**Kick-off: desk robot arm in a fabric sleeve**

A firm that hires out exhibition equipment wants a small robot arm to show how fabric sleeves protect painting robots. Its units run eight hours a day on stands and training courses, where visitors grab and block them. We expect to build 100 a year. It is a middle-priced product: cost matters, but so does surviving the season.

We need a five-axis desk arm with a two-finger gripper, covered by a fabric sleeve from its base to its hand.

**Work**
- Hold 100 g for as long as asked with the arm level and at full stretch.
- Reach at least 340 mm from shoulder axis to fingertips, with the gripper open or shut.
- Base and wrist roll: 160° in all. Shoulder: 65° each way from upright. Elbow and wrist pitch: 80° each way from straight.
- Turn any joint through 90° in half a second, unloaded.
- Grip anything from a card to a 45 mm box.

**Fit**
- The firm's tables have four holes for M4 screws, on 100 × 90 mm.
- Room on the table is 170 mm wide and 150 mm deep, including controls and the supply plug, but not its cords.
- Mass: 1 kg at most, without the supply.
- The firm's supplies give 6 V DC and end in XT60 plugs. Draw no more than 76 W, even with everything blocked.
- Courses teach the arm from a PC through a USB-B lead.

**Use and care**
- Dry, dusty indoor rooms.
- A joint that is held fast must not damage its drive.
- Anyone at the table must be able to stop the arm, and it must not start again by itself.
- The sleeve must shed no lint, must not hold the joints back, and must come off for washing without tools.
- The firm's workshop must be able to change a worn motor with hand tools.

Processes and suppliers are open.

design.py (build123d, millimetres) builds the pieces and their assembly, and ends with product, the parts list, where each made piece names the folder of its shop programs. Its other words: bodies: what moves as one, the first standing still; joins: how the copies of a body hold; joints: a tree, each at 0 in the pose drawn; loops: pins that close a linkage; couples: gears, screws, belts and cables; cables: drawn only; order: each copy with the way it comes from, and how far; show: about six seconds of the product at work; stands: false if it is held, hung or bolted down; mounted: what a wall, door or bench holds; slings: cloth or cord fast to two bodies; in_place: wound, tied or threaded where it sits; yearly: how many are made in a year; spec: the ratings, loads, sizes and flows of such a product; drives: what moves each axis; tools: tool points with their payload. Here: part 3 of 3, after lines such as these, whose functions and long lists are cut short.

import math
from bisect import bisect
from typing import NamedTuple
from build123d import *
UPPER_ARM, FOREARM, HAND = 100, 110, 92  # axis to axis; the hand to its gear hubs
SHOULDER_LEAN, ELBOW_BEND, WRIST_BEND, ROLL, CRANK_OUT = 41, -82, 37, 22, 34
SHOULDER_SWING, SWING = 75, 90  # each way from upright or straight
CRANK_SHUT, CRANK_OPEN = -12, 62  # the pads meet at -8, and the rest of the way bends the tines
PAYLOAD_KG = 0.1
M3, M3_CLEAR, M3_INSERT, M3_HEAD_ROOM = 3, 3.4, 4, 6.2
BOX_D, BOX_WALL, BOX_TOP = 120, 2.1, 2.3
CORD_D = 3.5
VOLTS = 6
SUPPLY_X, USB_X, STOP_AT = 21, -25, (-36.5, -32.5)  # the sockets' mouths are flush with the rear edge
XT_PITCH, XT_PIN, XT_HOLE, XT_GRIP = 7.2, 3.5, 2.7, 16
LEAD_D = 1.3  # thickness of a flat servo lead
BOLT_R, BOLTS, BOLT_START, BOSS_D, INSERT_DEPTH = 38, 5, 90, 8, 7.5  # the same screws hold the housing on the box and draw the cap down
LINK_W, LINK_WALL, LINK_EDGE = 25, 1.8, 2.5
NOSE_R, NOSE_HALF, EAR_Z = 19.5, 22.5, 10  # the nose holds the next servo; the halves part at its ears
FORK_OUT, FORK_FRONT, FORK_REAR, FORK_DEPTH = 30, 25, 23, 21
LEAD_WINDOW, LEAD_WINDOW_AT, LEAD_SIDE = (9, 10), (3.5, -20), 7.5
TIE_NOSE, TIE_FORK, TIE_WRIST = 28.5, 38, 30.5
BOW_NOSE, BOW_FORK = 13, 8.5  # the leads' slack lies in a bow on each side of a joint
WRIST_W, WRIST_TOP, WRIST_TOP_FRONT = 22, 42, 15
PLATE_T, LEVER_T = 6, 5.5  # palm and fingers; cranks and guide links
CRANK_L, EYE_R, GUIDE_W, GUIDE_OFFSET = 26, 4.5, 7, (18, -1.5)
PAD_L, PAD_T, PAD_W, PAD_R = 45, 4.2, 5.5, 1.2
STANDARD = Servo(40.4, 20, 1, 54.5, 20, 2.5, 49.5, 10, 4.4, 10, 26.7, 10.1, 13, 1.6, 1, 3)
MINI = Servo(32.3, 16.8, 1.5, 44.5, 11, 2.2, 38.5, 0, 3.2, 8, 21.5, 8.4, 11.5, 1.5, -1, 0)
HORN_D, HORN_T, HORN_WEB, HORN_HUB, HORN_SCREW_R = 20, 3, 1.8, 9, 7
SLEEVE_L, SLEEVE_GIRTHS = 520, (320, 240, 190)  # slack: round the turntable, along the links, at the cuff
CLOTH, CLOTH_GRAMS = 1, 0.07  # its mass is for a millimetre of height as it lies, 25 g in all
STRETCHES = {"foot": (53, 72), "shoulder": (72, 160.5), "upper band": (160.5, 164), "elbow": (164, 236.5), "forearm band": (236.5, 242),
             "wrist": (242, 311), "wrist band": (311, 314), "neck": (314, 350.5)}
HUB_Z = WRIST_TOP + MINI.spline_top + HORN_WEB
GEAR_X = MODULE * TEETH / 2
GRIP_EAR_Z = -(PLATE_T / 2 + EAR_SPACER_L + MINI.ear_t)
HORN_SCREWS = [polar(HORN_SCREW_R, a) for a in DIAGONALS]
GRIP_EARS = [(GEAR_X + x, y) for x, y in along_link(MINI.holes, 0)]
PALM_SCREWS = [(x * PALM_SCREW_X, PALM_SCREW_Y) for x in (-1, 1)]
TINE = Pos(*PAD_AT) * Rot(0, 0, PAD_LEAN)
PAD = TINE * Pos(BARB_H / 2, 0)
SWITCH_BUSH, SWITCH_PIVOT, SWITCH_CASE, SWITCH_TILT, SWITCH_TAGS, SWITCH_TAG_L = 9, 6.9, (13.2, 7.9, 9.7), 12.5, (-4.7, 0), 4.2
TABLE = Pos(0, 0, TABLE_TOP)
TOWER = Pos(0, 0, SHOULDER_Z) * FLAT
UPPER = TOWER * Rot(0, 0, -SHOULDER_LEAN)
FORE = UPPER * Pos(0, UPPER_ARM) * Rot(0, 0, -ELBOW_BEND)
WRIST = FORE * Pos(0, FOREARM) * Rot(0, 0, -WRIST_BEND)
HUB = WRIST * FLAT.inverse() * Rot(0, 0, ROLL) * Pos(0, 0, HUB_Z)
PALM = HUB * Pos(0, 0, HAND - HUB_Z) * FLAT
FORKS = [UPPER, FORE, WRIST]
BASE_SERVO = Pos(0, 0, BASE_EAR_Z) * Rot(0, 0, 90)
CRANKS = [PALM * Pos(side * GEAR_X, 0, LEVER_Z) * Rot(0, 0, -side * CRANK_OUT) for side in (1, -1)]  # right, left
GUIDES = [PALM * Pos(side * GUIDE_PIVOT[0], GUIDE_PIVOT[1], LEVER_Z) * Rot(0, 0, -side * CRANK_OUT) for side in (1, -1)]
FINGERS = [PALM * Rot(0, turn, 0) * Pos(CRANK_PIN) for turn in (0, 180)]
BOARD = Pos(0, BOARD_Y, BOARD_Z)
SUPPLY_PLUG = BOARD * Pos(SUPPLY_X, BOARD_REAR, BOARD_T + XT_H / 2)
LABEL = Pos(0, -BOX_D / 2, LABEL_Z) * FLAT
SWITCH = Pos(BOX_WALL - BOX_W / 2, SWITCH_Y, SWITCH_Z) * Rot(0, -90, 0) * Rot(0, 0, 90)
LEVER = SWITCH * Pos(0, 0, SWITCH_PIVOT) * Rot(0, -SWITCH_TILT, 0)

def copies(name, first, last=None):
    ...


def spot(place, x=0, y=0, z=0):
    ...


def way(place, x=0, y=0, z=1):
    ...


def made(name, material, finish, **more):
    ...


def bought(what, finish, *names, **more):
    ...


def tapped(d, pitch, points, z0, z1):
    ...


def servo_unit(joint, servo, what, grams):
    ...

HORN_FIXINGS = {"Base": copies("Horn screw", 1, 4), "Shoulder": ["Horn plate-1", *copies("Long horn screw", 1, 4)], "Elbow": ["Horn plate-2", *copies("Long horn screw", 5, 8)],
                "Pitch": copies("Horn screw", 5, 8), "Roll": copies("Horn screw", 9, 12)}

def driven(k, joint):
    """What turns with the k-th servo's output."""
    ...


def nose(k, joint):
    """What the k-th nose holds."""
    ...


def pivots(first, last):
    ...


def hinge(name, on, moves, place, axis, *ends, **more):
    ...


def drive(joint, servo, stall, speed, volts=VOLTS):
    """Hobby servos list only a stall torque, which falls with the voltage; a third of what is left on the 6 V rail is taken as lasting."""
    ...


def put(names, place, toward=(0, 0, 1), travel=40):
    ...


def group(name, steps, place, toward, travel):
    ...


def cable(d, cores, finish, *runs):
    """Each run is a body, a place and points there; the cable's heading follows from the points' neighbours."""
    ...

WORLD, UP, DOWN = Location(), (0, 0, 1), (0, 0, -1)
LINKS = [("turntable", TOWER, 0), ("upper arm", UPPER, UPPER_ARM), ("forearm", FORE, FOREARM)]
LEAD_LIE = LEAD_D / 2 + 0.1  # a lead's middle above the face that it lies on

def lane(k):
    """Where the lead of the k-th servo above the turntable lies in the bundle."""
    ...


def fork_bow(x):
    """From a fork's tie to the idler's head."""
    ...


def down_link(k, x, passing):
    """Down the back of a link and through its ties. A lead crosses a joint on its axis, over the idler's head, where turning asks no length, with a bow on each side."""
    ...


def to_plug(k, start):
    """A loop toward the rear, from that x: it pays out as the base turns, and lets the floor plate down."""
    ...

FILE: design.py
def arm_lead(k):
    """From the k-th servo above the turntable down to its plug."""
    x, wrist_back = lane(k), -FORK_OUT - LEAD_LIE
    if k < 3:
        body, place, length = LINKS[k]
        y, z, floor = length + STANDARD.lead[0], EAR_Z + STANDARD.lead[2], LINK_WALL - NOSE_HALF + 1.8
        runs = [(body, place, [(0, y - 1, z), (0, y + 0.5, z), (LEAD_SIDE / 2, y + 5.2, (z + floor) / 2), (LEAD_SIDE, y, floor), (LEAD_SIDE, length - 4, floor),
                               ((LEAD_SIDE + x) / 2, length - 15, floor - 0.6)]), *down_link(k, x, False)]
    elif k == 3:
        y = WRIST_TOP + MINI.lead[2]
        runs = [("wrist", WRIST, [(0, y, MINI.lead[0] + 1), (0, y, MINI.lead[0] - 3), (x - BOW_FORK / 3, y - 2.5, -FORK_OUT - 1.6), *fork_bow(x)])]
    else:
        y, z = MINI.lead[0], GRIP_EAR_Z + MINI.lead[2]
        runs = [("hand", PALM, [(GEAR_X, y + 1, z), (GEAR_X, y - 2, z), (GEAR_X, HUB_Z - HAND + 1, z)]),  # down through the collar
                ("wrist", WRIST, [(5, 53, -27), (14, 52.5, -20.5), (18, 52.5, -10), (18, 48.3, -5.5), (17, 44, -10), (13, 44.5, -23), (5, 45.5, -30.2), (x, TIE_WRIST + 8, wrist_back),
                                  (x, TIE_WRIST - 2, wrist_back), *fork_bow(x)])]
    runs += [run for j in reversed(range(min(k, 3))) for run in down_link(j, x, True)]
    return cable(LEAD_D, 3, "#c8501e plastic", *runs, to_plug(4 - k, 2 * x))


def supply_cord(side, *points):
    """One pole, from the plug round the box's rear corner and away over the table."""
    return cable(CORD_D, 1, "black rubber", ("base", SUPPLY_PLUG, [(side * XT_PITCH / 2, y, 0) for y in (XT_GRIP / 2, XT_GRIP + 2)]), ("base", WORLD, points))


def link_steps(k, name, joint):
    """Builds the k-th link onto the nose below it."""
    place = FORKS[k - 1]
    rear = [{"put": [f"{name} rear-1"]}, put([f"Idler bearing inner ring-{k}", f"Idler bearing outer ring-{k}"], place, DOWN), put(f"Idler insert-{k + 1}", place, DOWN),
            put(copies("Insert", 8 + 2 * k, 9 + 2 * k), place), {"put": copies("Cable tie", 2 * k, 2 * k + 1), "in_place": "tied"},
            put([f"{joint} servo case-1", f"{joint} servo output-1"], place, UP, 60), put(copies("Ear screw", 4 * k + 5, 4 * k + 8), place)]
    return [put(f"Disc horn-{k + 1}", place), put(f"Idler spacer-{k}", place, DOWN), *group(name.lower(), rear, place, DOWN, 90), put(f"Idler screw-{k}", place, DOWN),
            put(f"Spline screw-{k}", place), put(f"{name} front-1", place, UP, 60), put(f"Horn plate-{k}", place), put(copies("Long horn screw", 4 * k - 3, 4 * k), place),
            put(copies("Cross screw", 2 * k - 1, 2 * k), place)]


CREAM, YELLOW, BLACK, BRIGHT = "#f3e7b8 plastic", "#ffd414 fabric", "#202022 plastic", "zinc steel"
SLEEVE = [f"Sleeve {name}-1" for name in ("hem", *STRETCHES, "elastic", "cuff")]
SEWN_SLEEVE = "robot sleeve, lint-free knitted polyester, sewn to a tapered pattern, {} long and {} / {} / {} round, with elastic in hem and cuff".format(SLEEVE_L, *SLEEVE_GIRTHS)
STANDARD_1NM = "hobby servo standard 55 g, metal gears, 1 N m"  # stall torque at 6 V
STANDARD_3NM = "hobby servo standard 65 g, digital, 270 deg, 3.2 N m"  # at 7.4 V, with 4 A
STANDARD_4NM = "hobby servo standard 65 g, digital, steel gears, with potentiometer, 180 deg, 4.4 N m"  # at 6.8 V, with 3.9 A
SLEWING = "thin section bearing 50.8 x 63.5 x 6.35, four-point, 4 kN"
MINI_SERVO = "hobby servo mini 28 g, metal gears, with potentiometer, 6 V, 0.4 N m"
TOGGLE = "miniature toggle switch, M6 x 0.75 bush, one pole, latching, 3 A 30 V DC"

product = {
    "name": "Five-axis desk robot arm with gripper, in a knitted protective sleeve",
    "yearly": 100,
    "pieces": {
        **{k: v for name in ("Base box", "Turntable housing", "Turntable", "Bearing cap") for k, v in made(name, "ABS", BLACK).items()},
        **{k: v for name in ("Shoulder tower", "Upper arm rear", "Upper arm front", "Forearm rear", "Forearm front", "Wrist bracket", "Wrist cheek", "Hand hub") for k, v in made(name, "ABS", CREAM).items()},
        **{k: v for name in ("Bearing clamp", "Drive gear crank", "Idler gear crank", "Guide link", "Finger") for k, v in made(name, "acetal (POM)", CREAM).items()},
        **made("Palm", "acetal (POM)", CREAM, threads=tapped(M3, 0.5, GRIP_EARS + PALM_SCREWS, 0, PLATE_T)),
        **made("Finger pad", "rubber NBR", "black rubber"),
        **made("Pivot bush", "brass C360", "brass"),
        **made("Idler spacer", "brass C360", "brass"),
        **made("Horn plate", "aluminium 5052-H32", "aluminium"),
        **made("Floor plate", "aluminium 5052-H32", "black paint"),
        **made("Controller board", "FR4", "green"),
        **{k: v for name, (low, high) in STRETCHES.items() for k, v in bought(SEWN_SLEEVE, YELLOW, f"Sleeve {name}", material="fabric", grams=round(CLOTH_GRAMS * (high - low), 1)).items()},
        **bought(SEWN_SLEEVE, YELLOW, "Sleeve hem", "Sleeve cuff", material="fabric", grams=2),
        **bought(SEWN_SLEEVE, YELLOW, "Sleeve elastic", material="fabric", grams=0.6),
        **servo_unit("Base", STANDARD, STANDARD_1NM, 55), **servo_unit("Shoulder", STANDARD, STANDARD_4NM, 65), **servo_unit("Elbow", STANDARD, STANDARD_3NM, 65),
        **servo_unit("Pitch", STANDARD, STANDARD_1NM, 55), **servo_unit("Roll", MINI, MINI_SERVO, 28), **servo_unit("Gripper", MINI, MINI_SERVO, 28),
        **bought("servo disc horn 25T, 20 mm, 4 x M3 on 14", "aluminium", "Disc horn", material="aluminium", grams=2.4, threads=tapped(M3, 0.5, HORN_SCREWS, HORN_WEB, HORN_WEB - HORN_T)),
        **bought("servo horn 25T, single arm 15 mm", "white plastic", "Arm horn", material="pom", grams=0.4),
        **bought("BEARING 624", "steel", "Idler bearing inner ring", "Idler bearing outer ring"),
        # Balls and cage aren't drawn, and are weighed with the outer ring
        **bought(SLEWING, "ground steel", "Base bearing outer ring", material="bearing steel", grams=22.9),
        **bought(SLEWING, "ground steel", "Base bearing inner ring", material="bearing steel", grams=16),
        # Spline, horn, crank and idler screws have a nylon locking patch, since liquid lock crazes ABS; they are listed as plain screws
        **bought("ISO7380 M3x6", BRIGHT, "Board screw", "Spline screw", "Horn screw"),
        **bought("ISO7380 M3x8", BRIGHT, "Floor screw", "Tower screw", "Crank screw", "Long horn screw"),
        **bought("ISO7380 M3x10", BRIGHT, "Cross screw"),
        **bought("ISO7380 M3x12", BRIGHT, "Palm screw", "Gripper servo screw"),
        **bought("ISO7380 M3x16", BRIGHT, "Housing screw"),
        **bought("ISO7380 M4x12", BRIGHT, "Idler screw"),
        **bought("ISO7045 M4x20", "chrome", "Pivot screw"),
        **bought("ISO10511 M4", BRIGHT, "Lock nut"),
        **bought("pan head tapping screw with collar, DIN 968 ST2.9 x 9.5", BRIGHT, "Ear screw", material="steel", grams=0.7,
                 threads=[{"male": True, "d": 2.9, "pitch": -1.1, "from": [0, 0, 0], "to": [0, 0, -9.5]}]),
        **bought("TAPPING 2.9x9.5", BRIGHT, "Small ear screw", "Clamp screw", "Cheek screw"),
        **bought("INSERT M3x6", "brass", "Insert"), **bought("INSERT M3x4", "brass", "Short insert"), **bought("INSERT M4x5", "brass", "Idler insert"),
        **bought("ISO2338 3x12", "stainless steel", "Dowel"),
        **bought("STANDOFF M4x4", BRIGHT, "Table nut"), **bought("STANDOFF M3x6", BRIGHT, "Standoff"),
        **bought("FOOT 10x3", "black rubber", "Rubber foot"),
        **bought("printed label 60 x 18, self-adhesive polyester film: 'Tips over. Screw to the table before use'", "#ffd414 plastic", "Warning label", material="polyester film", grams=0.3),
        **bought("round spacer M3 x 4, bore 3.2, outside 6, nylon", "natural white nylon", "Ear spacer", material="pa6", grams=0.1),
        **bought("cable tie 2.5 x 100, nylon, 80 N", "black plastic", "Cable tie", material="pa66", grams=0.2, flexible=True),
        **bought("keyed header KK 254, 3 pins, friction lock, 4 A", "white plastic", "Servo header", material="pa66, with brass pins", grams=0.4),
        **bought("keyed plug KK 254, 3 crimp contacts, polarising ribs, 4 A", "white plastic", "Servo plug", material="pa66, with bronze contacts", grams=0.6),
        **bought("XT60PW board socket, right-angle, 2 poles, 30 A", "#f0c020 plastic", "Supply socket", material="pa66, with brass pins", grams=4),
        **bought("XT60 plug with sheath, 2 poles, 30 A", "#f0c020 plastic", "Supply plug", material="pa66, with brass contacts", grams=3.6),
        **bought("USB-B board socket, right-angle, through-hole", "nickel plated", "USB socket", material="pbt, in a brass shell", grams=3.2),
        **bought("toggle lever cap 5 x 13, push-on, silicone", "white plastic", "Lever cap", material="silicone rubber", grams=0.2),
        **bought(TOGGLE, "nickel plated", "Stop switch body", material="brass", grams=3, threads=[{"male": True, "d": 6, "pitch": 0.75, "from": [0, 0, 0.5], "to": [0, 0, SWITCH_BUSH]}]),
        **bought(TOGGLE, "chrome", "Stop switch lever", material="brass", grams=0.9),
        **bought("panel nut M6 x 0.75, 8 across flats", "nickel plated", "Switch nut", material="brass", grams=0.4, threads=tapped(6, 0.75, [(0, 0)], 0, 2)),
    },
    "bodies": {
        "base": ["Base box-1"],
        "switch lever": ["Stop switch lever-1", "Lever cap-1"],
        "turntable": ["Turntable-1", "Base bearing inner ring-1", "Bearing clamp-1", *copies("Clamp screw", 1, 4), "Shoulder tower-1", *copies("Short insert", 1, 4), *copies("Tower screw", 1, 4),
                      "Cable tie-1", *driven(1, "Base"), *nose(1, "Shoulder"), "Sleeve hem-1", "Sleeve foot-1", "Sleeve shoulder-1"],
        "upper arm": ["Upper arm rear-1", "Upper arm front-1", "Idler bearing outer ring-1", *copies("Insert", 10, 11), *copies("Cross screw", 1, 2), *copies("Cable tie", 2, 3),
                      *driven(2, "Shoulder"), *nose(2, "Elbow"), "Sleeve upper band-1", "Sleeve elbow-1"],
        "forearm": ["Forearm rear-1", "Forearm front-1", "Idler bearing outer ring-2", *copies("Insert", 12, 13), *copies("Cross screw", 3, 4), *copies("Cable tie", 4, 5),
                    *driven(3, "Elbow"), *nose(3, "Pitch"), "Sleeve forearm band-1", "Sleeve wrist-1"],
        "wrist": ["Wrist bracket-1", "Wrist cheek-1", *copies("Cheek screw", 1, 2), "Idler bearing outer ring-3", "Cable tie-6", *driven(4, "Pitch"),
                  "Roll servo case-1", *copies("Small ear screw", 1, 2), "Sleeve wrist band-1", "Sleeve neck-1"],
        "hand": ["Hand hub-1", "Palm-1", *copies("Palm screw", 1, 2), *driven(5, "Roll"), "Gripper servo case-1", *copies("Ear spacer", 1, 2), *copies("Gripper servo screw", 1, 2),
                 *pivots(1, 3), "Sleeve elastic-1", "Sleeve cuff-1"],
        "right crank": ["Drive gear crank-1", "Arm horn-1", "Gripper servo output-1", "Crank screw-1"],
        "left crank": ["Idler gear crank-1"],
        "right guide": ["Guide link-1"], "left guide": ["Guide link-2"],
        "right finger": ["Finger-1", "Finger pad-1", *pivots(4, 5)], "left finger": ["Finger-2", "Finger pad-2", *pivots(6, 7)],
    },
    "joins": [
        # The knurled inserts are melted in, and the table nuts and standoffs are clinched; only pins and bearings are true press fits
        *[[c, host, "press"] for cs, host in (
            (copies("Insert", 1, 4), "Base box-1"), (copies("Insert", 5, 9), "Bearing cap-1"), (copies("Dowel", 1, 2) + ["Base bearing outer ring-1"], "Turntable housing-1"),
            (copies("Table nut", 1, 4) + copies("Standoff", 1, 4), "Floor plate-1"), (copies("Short insert", 1, 4), "Turntable-1"), (["Base bearing inner ring-1"], "Bearing clamp-1"),
            (["Idler insert-1"], "Shoulder tower-1"),
            (copies("Insert", 10, 11) + ["Idler insert-2", "Idler bearing outer ring-1"], "Upper arm rear-1"),
            (copies("Insert", 12, 13) + ["Idler insert-3", "Idler bearing outer ring-2"], "Forearm rear-1"), (["Idler bearing outer ring-3"], "Wrist bracket-1")) for c in cs],
        *[[c, "Floor plate-1", "glue"] for c in copies("Rubber foot", 1, 4)],
        ["Warning label-1", "Base box-1", "glue"],
        *[[c, "Controller board-1", "solder"] for c in [*copies("Servo header", 1, 6), "Supply socket-1", "USB socket-1"]],
        *[[f"Servo plug-{k}", f"Servo header-{k}", "press"] for k in range(1, 7)], ["Supply plug-1", "Supply socket-1", "press"],  # held by their sprung contacts
        ["Lever cap-1", "Stop switch lever-1", "press"],
        *[[f"Finger pad-{k}", f"Finger-{k}", "press"] for k in (1, 2)],  # pushed on wet with alcohol, over the barbs
        *[[f"Cable tie-{k}", f"{host}-1", "tie"] for k, host in enumerate(("Shoulder tower", "Upper arm rear", "Upper arm rear", "Forearm rear", "Forearm rear", "Wrist bracket"), 1)],
        ["Sleeve hem-1", "Turntable-1", "press"],  # its elastic is stretched by a third round the skirt, under the bead
        ["Sleeve elastic-1", "Hand hub-1", "press"],  # stretched by a third in the collar's groove
        ["Sleeve hem-1", "Sleeve foot-1", "sew"], ["Sleeve cuff-1", "Sleeve neck-1", "sew"], ["Sleeve elastic-1", "Sleeve neck-1", "sew"],  # the sleeve's ends are turned and stitched down
        ["Sleeve cuff-1", "Palm-1", "rests"],  # above its elastic the cuff stands round the palm's hips
    ],
    "joints": [
        hinge("base", "base", "turntable", TABLE, UP, -SWING, SWING),
        hinge("shoulder", "turntable", "upper arm", UPPER, DOWN, -SHOULDER_SWING - SHOULDER_LEAN, SHOULDER_SWING - SHOULDER_LEAN),
        hinge("elbow", "upper arm", "forearm", FORE, DOWN, -SWING - ELBOW_BEND, SWING - ELBOW_BEND),
        hinge("wrist pitch", "forearm", "wrist", WRIST, DOWN, -SWING - WRIST_BEND, SWING - WRIST_BEND),
        hinge("wrist roll", "wrist", "hand", HUB, UP, -SWING - ROLL, SWING - ROLL),
        hinge("gripper", "hand", "right crank", CRANKS[0], DOWN, CRANK_SHUT - CRANK_OUT, CRANK_OPEN - CRANK_OUT),
        hinge("left crank", "hand", "left crank", CRANKS[1], DOWN),
        *[hinge(f"{side} guide", "hand", f"{side} guide", place, DOWN) for side, place in zip(("right", "left"), GUIDES)],
        *[hinge(f"{side} finger", f"{side} crank", f"{side} finger", place * Pos(0, CRANK_L), DOWN) for side, place in zip(("right", "left"), CRANKS)],
        hinge("stop switch", "base", "switch lever", SWITCH * Pos(0, 0, SWITCH_PIVOT), (0, 1, 0), 0, 2 * SWITCH_TILT, holds_by=["Stop switch body-1", "Stop switch lever-1"]),
    ],
    "loops": [{"between": [f"{side} finger", f"{side} guide"], "at": spot(place, 0, CRANK_L), "axis": way(place)} for side, place in zip(("right", "left"), GUIDES)],
    "couples": [{"follows": "left crank", "drive": "gripper", "ratio": -1, "between": ["Idler gear crank-1", "Drive gear crank-1"]}],
    "drives": [drive("base", "Base", 1, 300), drive("shoulder", "Shoulder", 4.4, 300, 6.8), drive("elbow", "Elbow", 3.2, 300, 7.4), drive("wrist pitch", "Pitch", 1, 300),
               drive("wrist roll", "Roll", 0.4, 400), drive("gripper", "Gripper", 0.4, 400)],
    "tools": [{"on": "Finger pad-1", "at": spot(FINGERS[0] * PAD, -PAD_T / 2, PAD_L / 2), "payload_kg": PAYLOAD_KG}],
    "slings": [["Sleeve shoulder-1", "turntable", "upper arm"], ["Sleeve elbow-1", "upper arm", "forearm"], ["Sleeve wrist-1", "forearm", "wrist"], ["Sleeve neck-1", "wrist", "hand"]],

    # Rails. 6 V from an outside 15 A supply, by two cords of 2.5 mm2 to the XT60 socket J1, through a 15 A blade fuse; all six servos stalled would draw 12.6 A.
    # Input limit: a limiter reads the arm's whole input in a shunt, and throttles Q1 to hold it to 12 A at most. With all servos stalled on 6.3 V, Q1 drops 0.6 V and sheds 7 W
    # until the stall guard opens it. If Q1 has to drop over 2 V for 10 ms, as in a short circuit, the limiter latches it open.
    # Servo rail, 6 V: switched by Q1, which the stop switch on J3 or the stall guard opens. Logic rail, 3.3 V: from the 6 V, or from the USB socket J2, which is plugged only for teaching.
    # Each servo holds its own bridge and potentiometer, and takes supply and pulses by one flat lead of three 22 AWG wires, 300 to 700 long, behind a resetting fuse of its own:
    # gripper J4 (1 A at stall, fuse 1.1 A), roll J5 (1, 1.1), pitch J6 (2, 2), elbow J7 (3.2, 3.5), shoulder J8 (3.4, 3.5), base J9 (2, 2).
    # Stall guard: the fuses only answer a short circuit. U5 and U6 measure each servo's current in a shunt of its own; the controller backs a blocked joint off, and closes the gripper
    # to a third of its stall current. If any channel's mean stays over 0.4 of its stall current (a stall takes 2 s to get there), their latched alert opens Q3 and with it the rail.
    # Hobby servos have no brake, so the arm sinks when it is stopped. The controller reads the servo rail, and after a stop sends no pulses until it is told to start.
    # Leads are three times as wide as drawn, so the ties close less far; their spare length in the box and the small plug on J3 aren't drawn
    "cables": [
        *[arm_lead(k) for k in range(5)],
        cable(LEAD_D, 3, "#c8501e plastic", ("base", BASE_SERVO, [(STANDARD.lead[0] + x, y, STANDARD.lead[2] + z) for x, y, z in ((-1, 0, 0), (0.3, 0, 0), (4.8, 0, 4.5), (5.5, -3, 11), (9, -10, 16))]), to_plug(5, 14)),
        supply_cord(1, (31, 88, 13), (47, 91, 8), (68, 79, 3), (90, 66, 2), (120, 58, 3.5), (151, 54, 4.5), (188, 42, 3.5), (240, 25, 2.5), (260, 20, 2)),
        supply_cord(-1, (25, 93, 15), (46, 98, 15), (70, 85, 14), (91, 72, 12.5), (120, 60, 10.5), (149, 45, 6.5), (186, 33, 2), (238, 20, 2), (258, 14, 2)),
        *[cable(1.2, 1, "red plastic", ("base", SWITCH, [(x, 0, -SWITCH_CASE[2] - SWITCH_TAG_L + 1), (x, 0, -SWITCH_CASE[2] - SWITCH_TAG_L - 2)]),
                ("base", WORLD, [(-42 - y, 8, 26 - y), (-44 - y, -25, 27 - y), (-38, -32 + y, 28 - y), (-32 + y, -25, 29 - y), (-36 + y, -12, 29 - y)]),
                ("base", BOARD, [(STOP_AT[0] + y, STOP_AT[1], z) for z in (14, 8)])) for x, y in zip(SWITCH_TAGS, (-1.25, 1.25))],
    ],
    "order": [
        # The ties are only threaded at their steps, and are closed once the leads are laid with their bows. The plugs are passed down through the turntable
        # with the base turned to one end of its range, and go onto their headers with the floor plate lying under the box
        {"put": ["Base box-1"]}, put(copies("Insert", 1, 4), WORLD, DOWN),
        {"put": ["Stop switch body-1", "Stop switch lever-1"], "path": [way(SWITCH, z=1 - SWITCH_BUSH), way(LEVER, z=-20)]},
        {"put": ["Switch nut-1"], "path": [way(SWITCH, z=SWITCH_BUSH - BOX_WALL), way(LEVER, z=20)]}, put("Lever cap-1", LEVER, UP, 20), put("Warning label-1", LABEL, UP, 20),
        *group("turntable", [
            {"put": ["Bearing clamp-1"]}, put(["Base bearing inner ring-1", "Base bearing outer ring-1"], WORLD), put("Disc horn-1", WORLD, DOWN), put(HORN_FIXINGS["Base"], WORLD),
            *group("cap", [{"put": ["Bearing cap-1"]}, put(copies("Insert", 5, 9), WORLD, DOWN)], WORLD, UP, 40),
            *group("cup", [{"put": ["Turntable-1"]}, put(copies("Short insert", 1, 4), WORLD)], WORLD, UP, 40), put(copies("Clamp screw", 1, 4), WORLD, DOWN),
            *group("housing", [{"put": ["Turntable housing-1"]}, put(copies("Dowel", 1, 2), WORLD, DOWN)], WORLD, DOWN, 40)], WORLD, UP, 40),
        put(copies("Housing screw", 1, BOLTS), WORLD, DOWN, 70),
        put(["Base servo case-1", "Base servo output-1"], WORLD, DOWN, 70), put(copies("Ear screw", 1, 2), WORLD, DOWN, 70),
        {"put": copies("Ear screw", 3, 4), "path": [[0, 0, -12], [0, STANDARD.boot, 0], [0, 0, -58]]},  # their collars go in past the lead's boot
        *group("tower", [{"put": ["Shoulder tower-1"]}, put("Idler insert-1", TOWER, DOWN), {"put": ["Cable tie-1"], "in_place": "tied"},
                         put(["Shoulder servo case-1", "Shoulder servo output-1"], TOWER, UP, 60), put(copies("Ear screw", 5, 8), TOWER)], WORLD, UP, 40),
        put(copies("Tower screw", 1, 4), WORLD, UP, 80),
        *link_steps(1, "Upper arm", "Elbow"), *link_steps(2, "Forearm", "Pitch"), put("Disc horn-4", WRIST), put("Idler spacer-3", WRIST, DOWN),
        *group("wrist", [{"put": ["Wrist bracket-1"]}, put(["Idler bearing inner ring-3", "Idler bearing outer ring-3"], WRIST, DOWN), {"put": ["Cable tie-6"], "in_place": "tied"},
                         put(["Roll servo case-1", "Roll servo output-1"], WRIST, UP, 50), put("Small ear screw-1", HUB)], WRIST, DOWN, 90),
        put("Idler screw-3", WRIST, DOWN), put("Spline screw-3", WRIST), put("Wrist cheek-1", WRIST), put(HORN_FIXINGS["Pitch"], WRIST),
        put(copies("Cheek screw", 1, 2), WRIST), put("Small ear screw-2", HUB),
        put("Disc horn-5", HUB), put("Spline screw-4", HUB), put("Hand hub-1", HUB), put(HORN_FIXINGS["Roll"], HUB),
        *group("gripper", [
            {"put": ["Palm-1"]}, put(copies("Ear spacer", 1, 2), PALM, DOWN), put(["Gripper servo case-1", "Gripper servo output-1"], PALM, DOWN), put(copies("Gripper servo screw", 1, 2), PALM, DOWN),
            put("Arm horn-1", PALM), put(copies("Pivot bush", 1, 3), PALM), put("Drive gear crank-1", PALM), put("Crank screw-1", PALM), put("Idler gear crank-1", PALM),
            put(copies("Guide link", 1, 2), PALM), put(copies("Pivot screw", 1, 3), PALM), put(copies("Lock nut", 1, 3), PALM, DOWN), put(copies("Pivot bush", 4, 7), PALM, DOWN),
            put(copies("Finger", 1, 2), PALM, DOWN), put(copies("Pivot screw", 4, 7), PALM), put(copies("Lock nut", 4, 7), PALM, DOWN),
            *[put(f"Finger pad-{k}", place * TINE, (0, 1, 0), 55) for k, place in enumerate(FINGERS, 1)]], HUB, UP, 40),
        put(copies("Palm screw", 1, 2), PALM),
        *group("floor", [
            {"put": ["Floor plate-1"]}, put(copies("Table nut", 1, 4), WORLD), put(copies("Standoff", 1, 4), WORLD, DOWN), put(copies("Rubber foot", 1, 4), WORLD, DOWN),
            *group("board", [{"put": ["Controller board-1"]}, put([*copies("Servo header", 1, 6), "Supply socket-1", "USB socket-1"], WORLD)], WORLD, UP, 30),
            put(copies("Board screw", 1, 4), WORLD), put(copies("Servo plug", 1, 6), WORLD)], WORLD, DOWN, 50),
        put(copies("Floor screw", 1, 4), WORLD, DOWN), put("Supply plug-1", WORLD, (0, 1, 0)),
        {"put": SLEEVE, "in_place": "threaded"},  # drawn down over the straightened arm, until the hem drops in under the bead and the cuff's elastic into its groove
    ],
    "show": [
        {"move": {"gripper": 28, "base": 60, "shoulder": -42, "elbow": 12, "wrist pitch": -85, "wrist roll": -22}, "seconds": 1.4},
        {"move": {"shoulder": -60, "elbow": 0, "wrist pitch": -92}, "seconds": 0.6},
        {"move": {"gripper": -40}, "seconds": 0.5},
        {"move": {"base": 25, "shoulder": -35, "elbow": 25, "wrist pitch": -80, "wrist roll": 5}, "seconds": 0.9},
        {"move": {"base": -30, "shoulder": -60, "elbow": 0, "wrist pitch": -92, "wrist roll": 25}, "seconds": 1},
        {"move": {"gripper": 28}, "seconds": 0.5},
        {"move": {"gripper": 0, "base": 0, "shoulder": 0, "wrist pitch": 0, "wrist roll": 0}, "seconds": 1.4},
    ],
    "stands": False,
    "mounted": ["Floor plate-1"],
    "spec": {"grams": 780, "volts": VOLTS, "watts": 76},
}
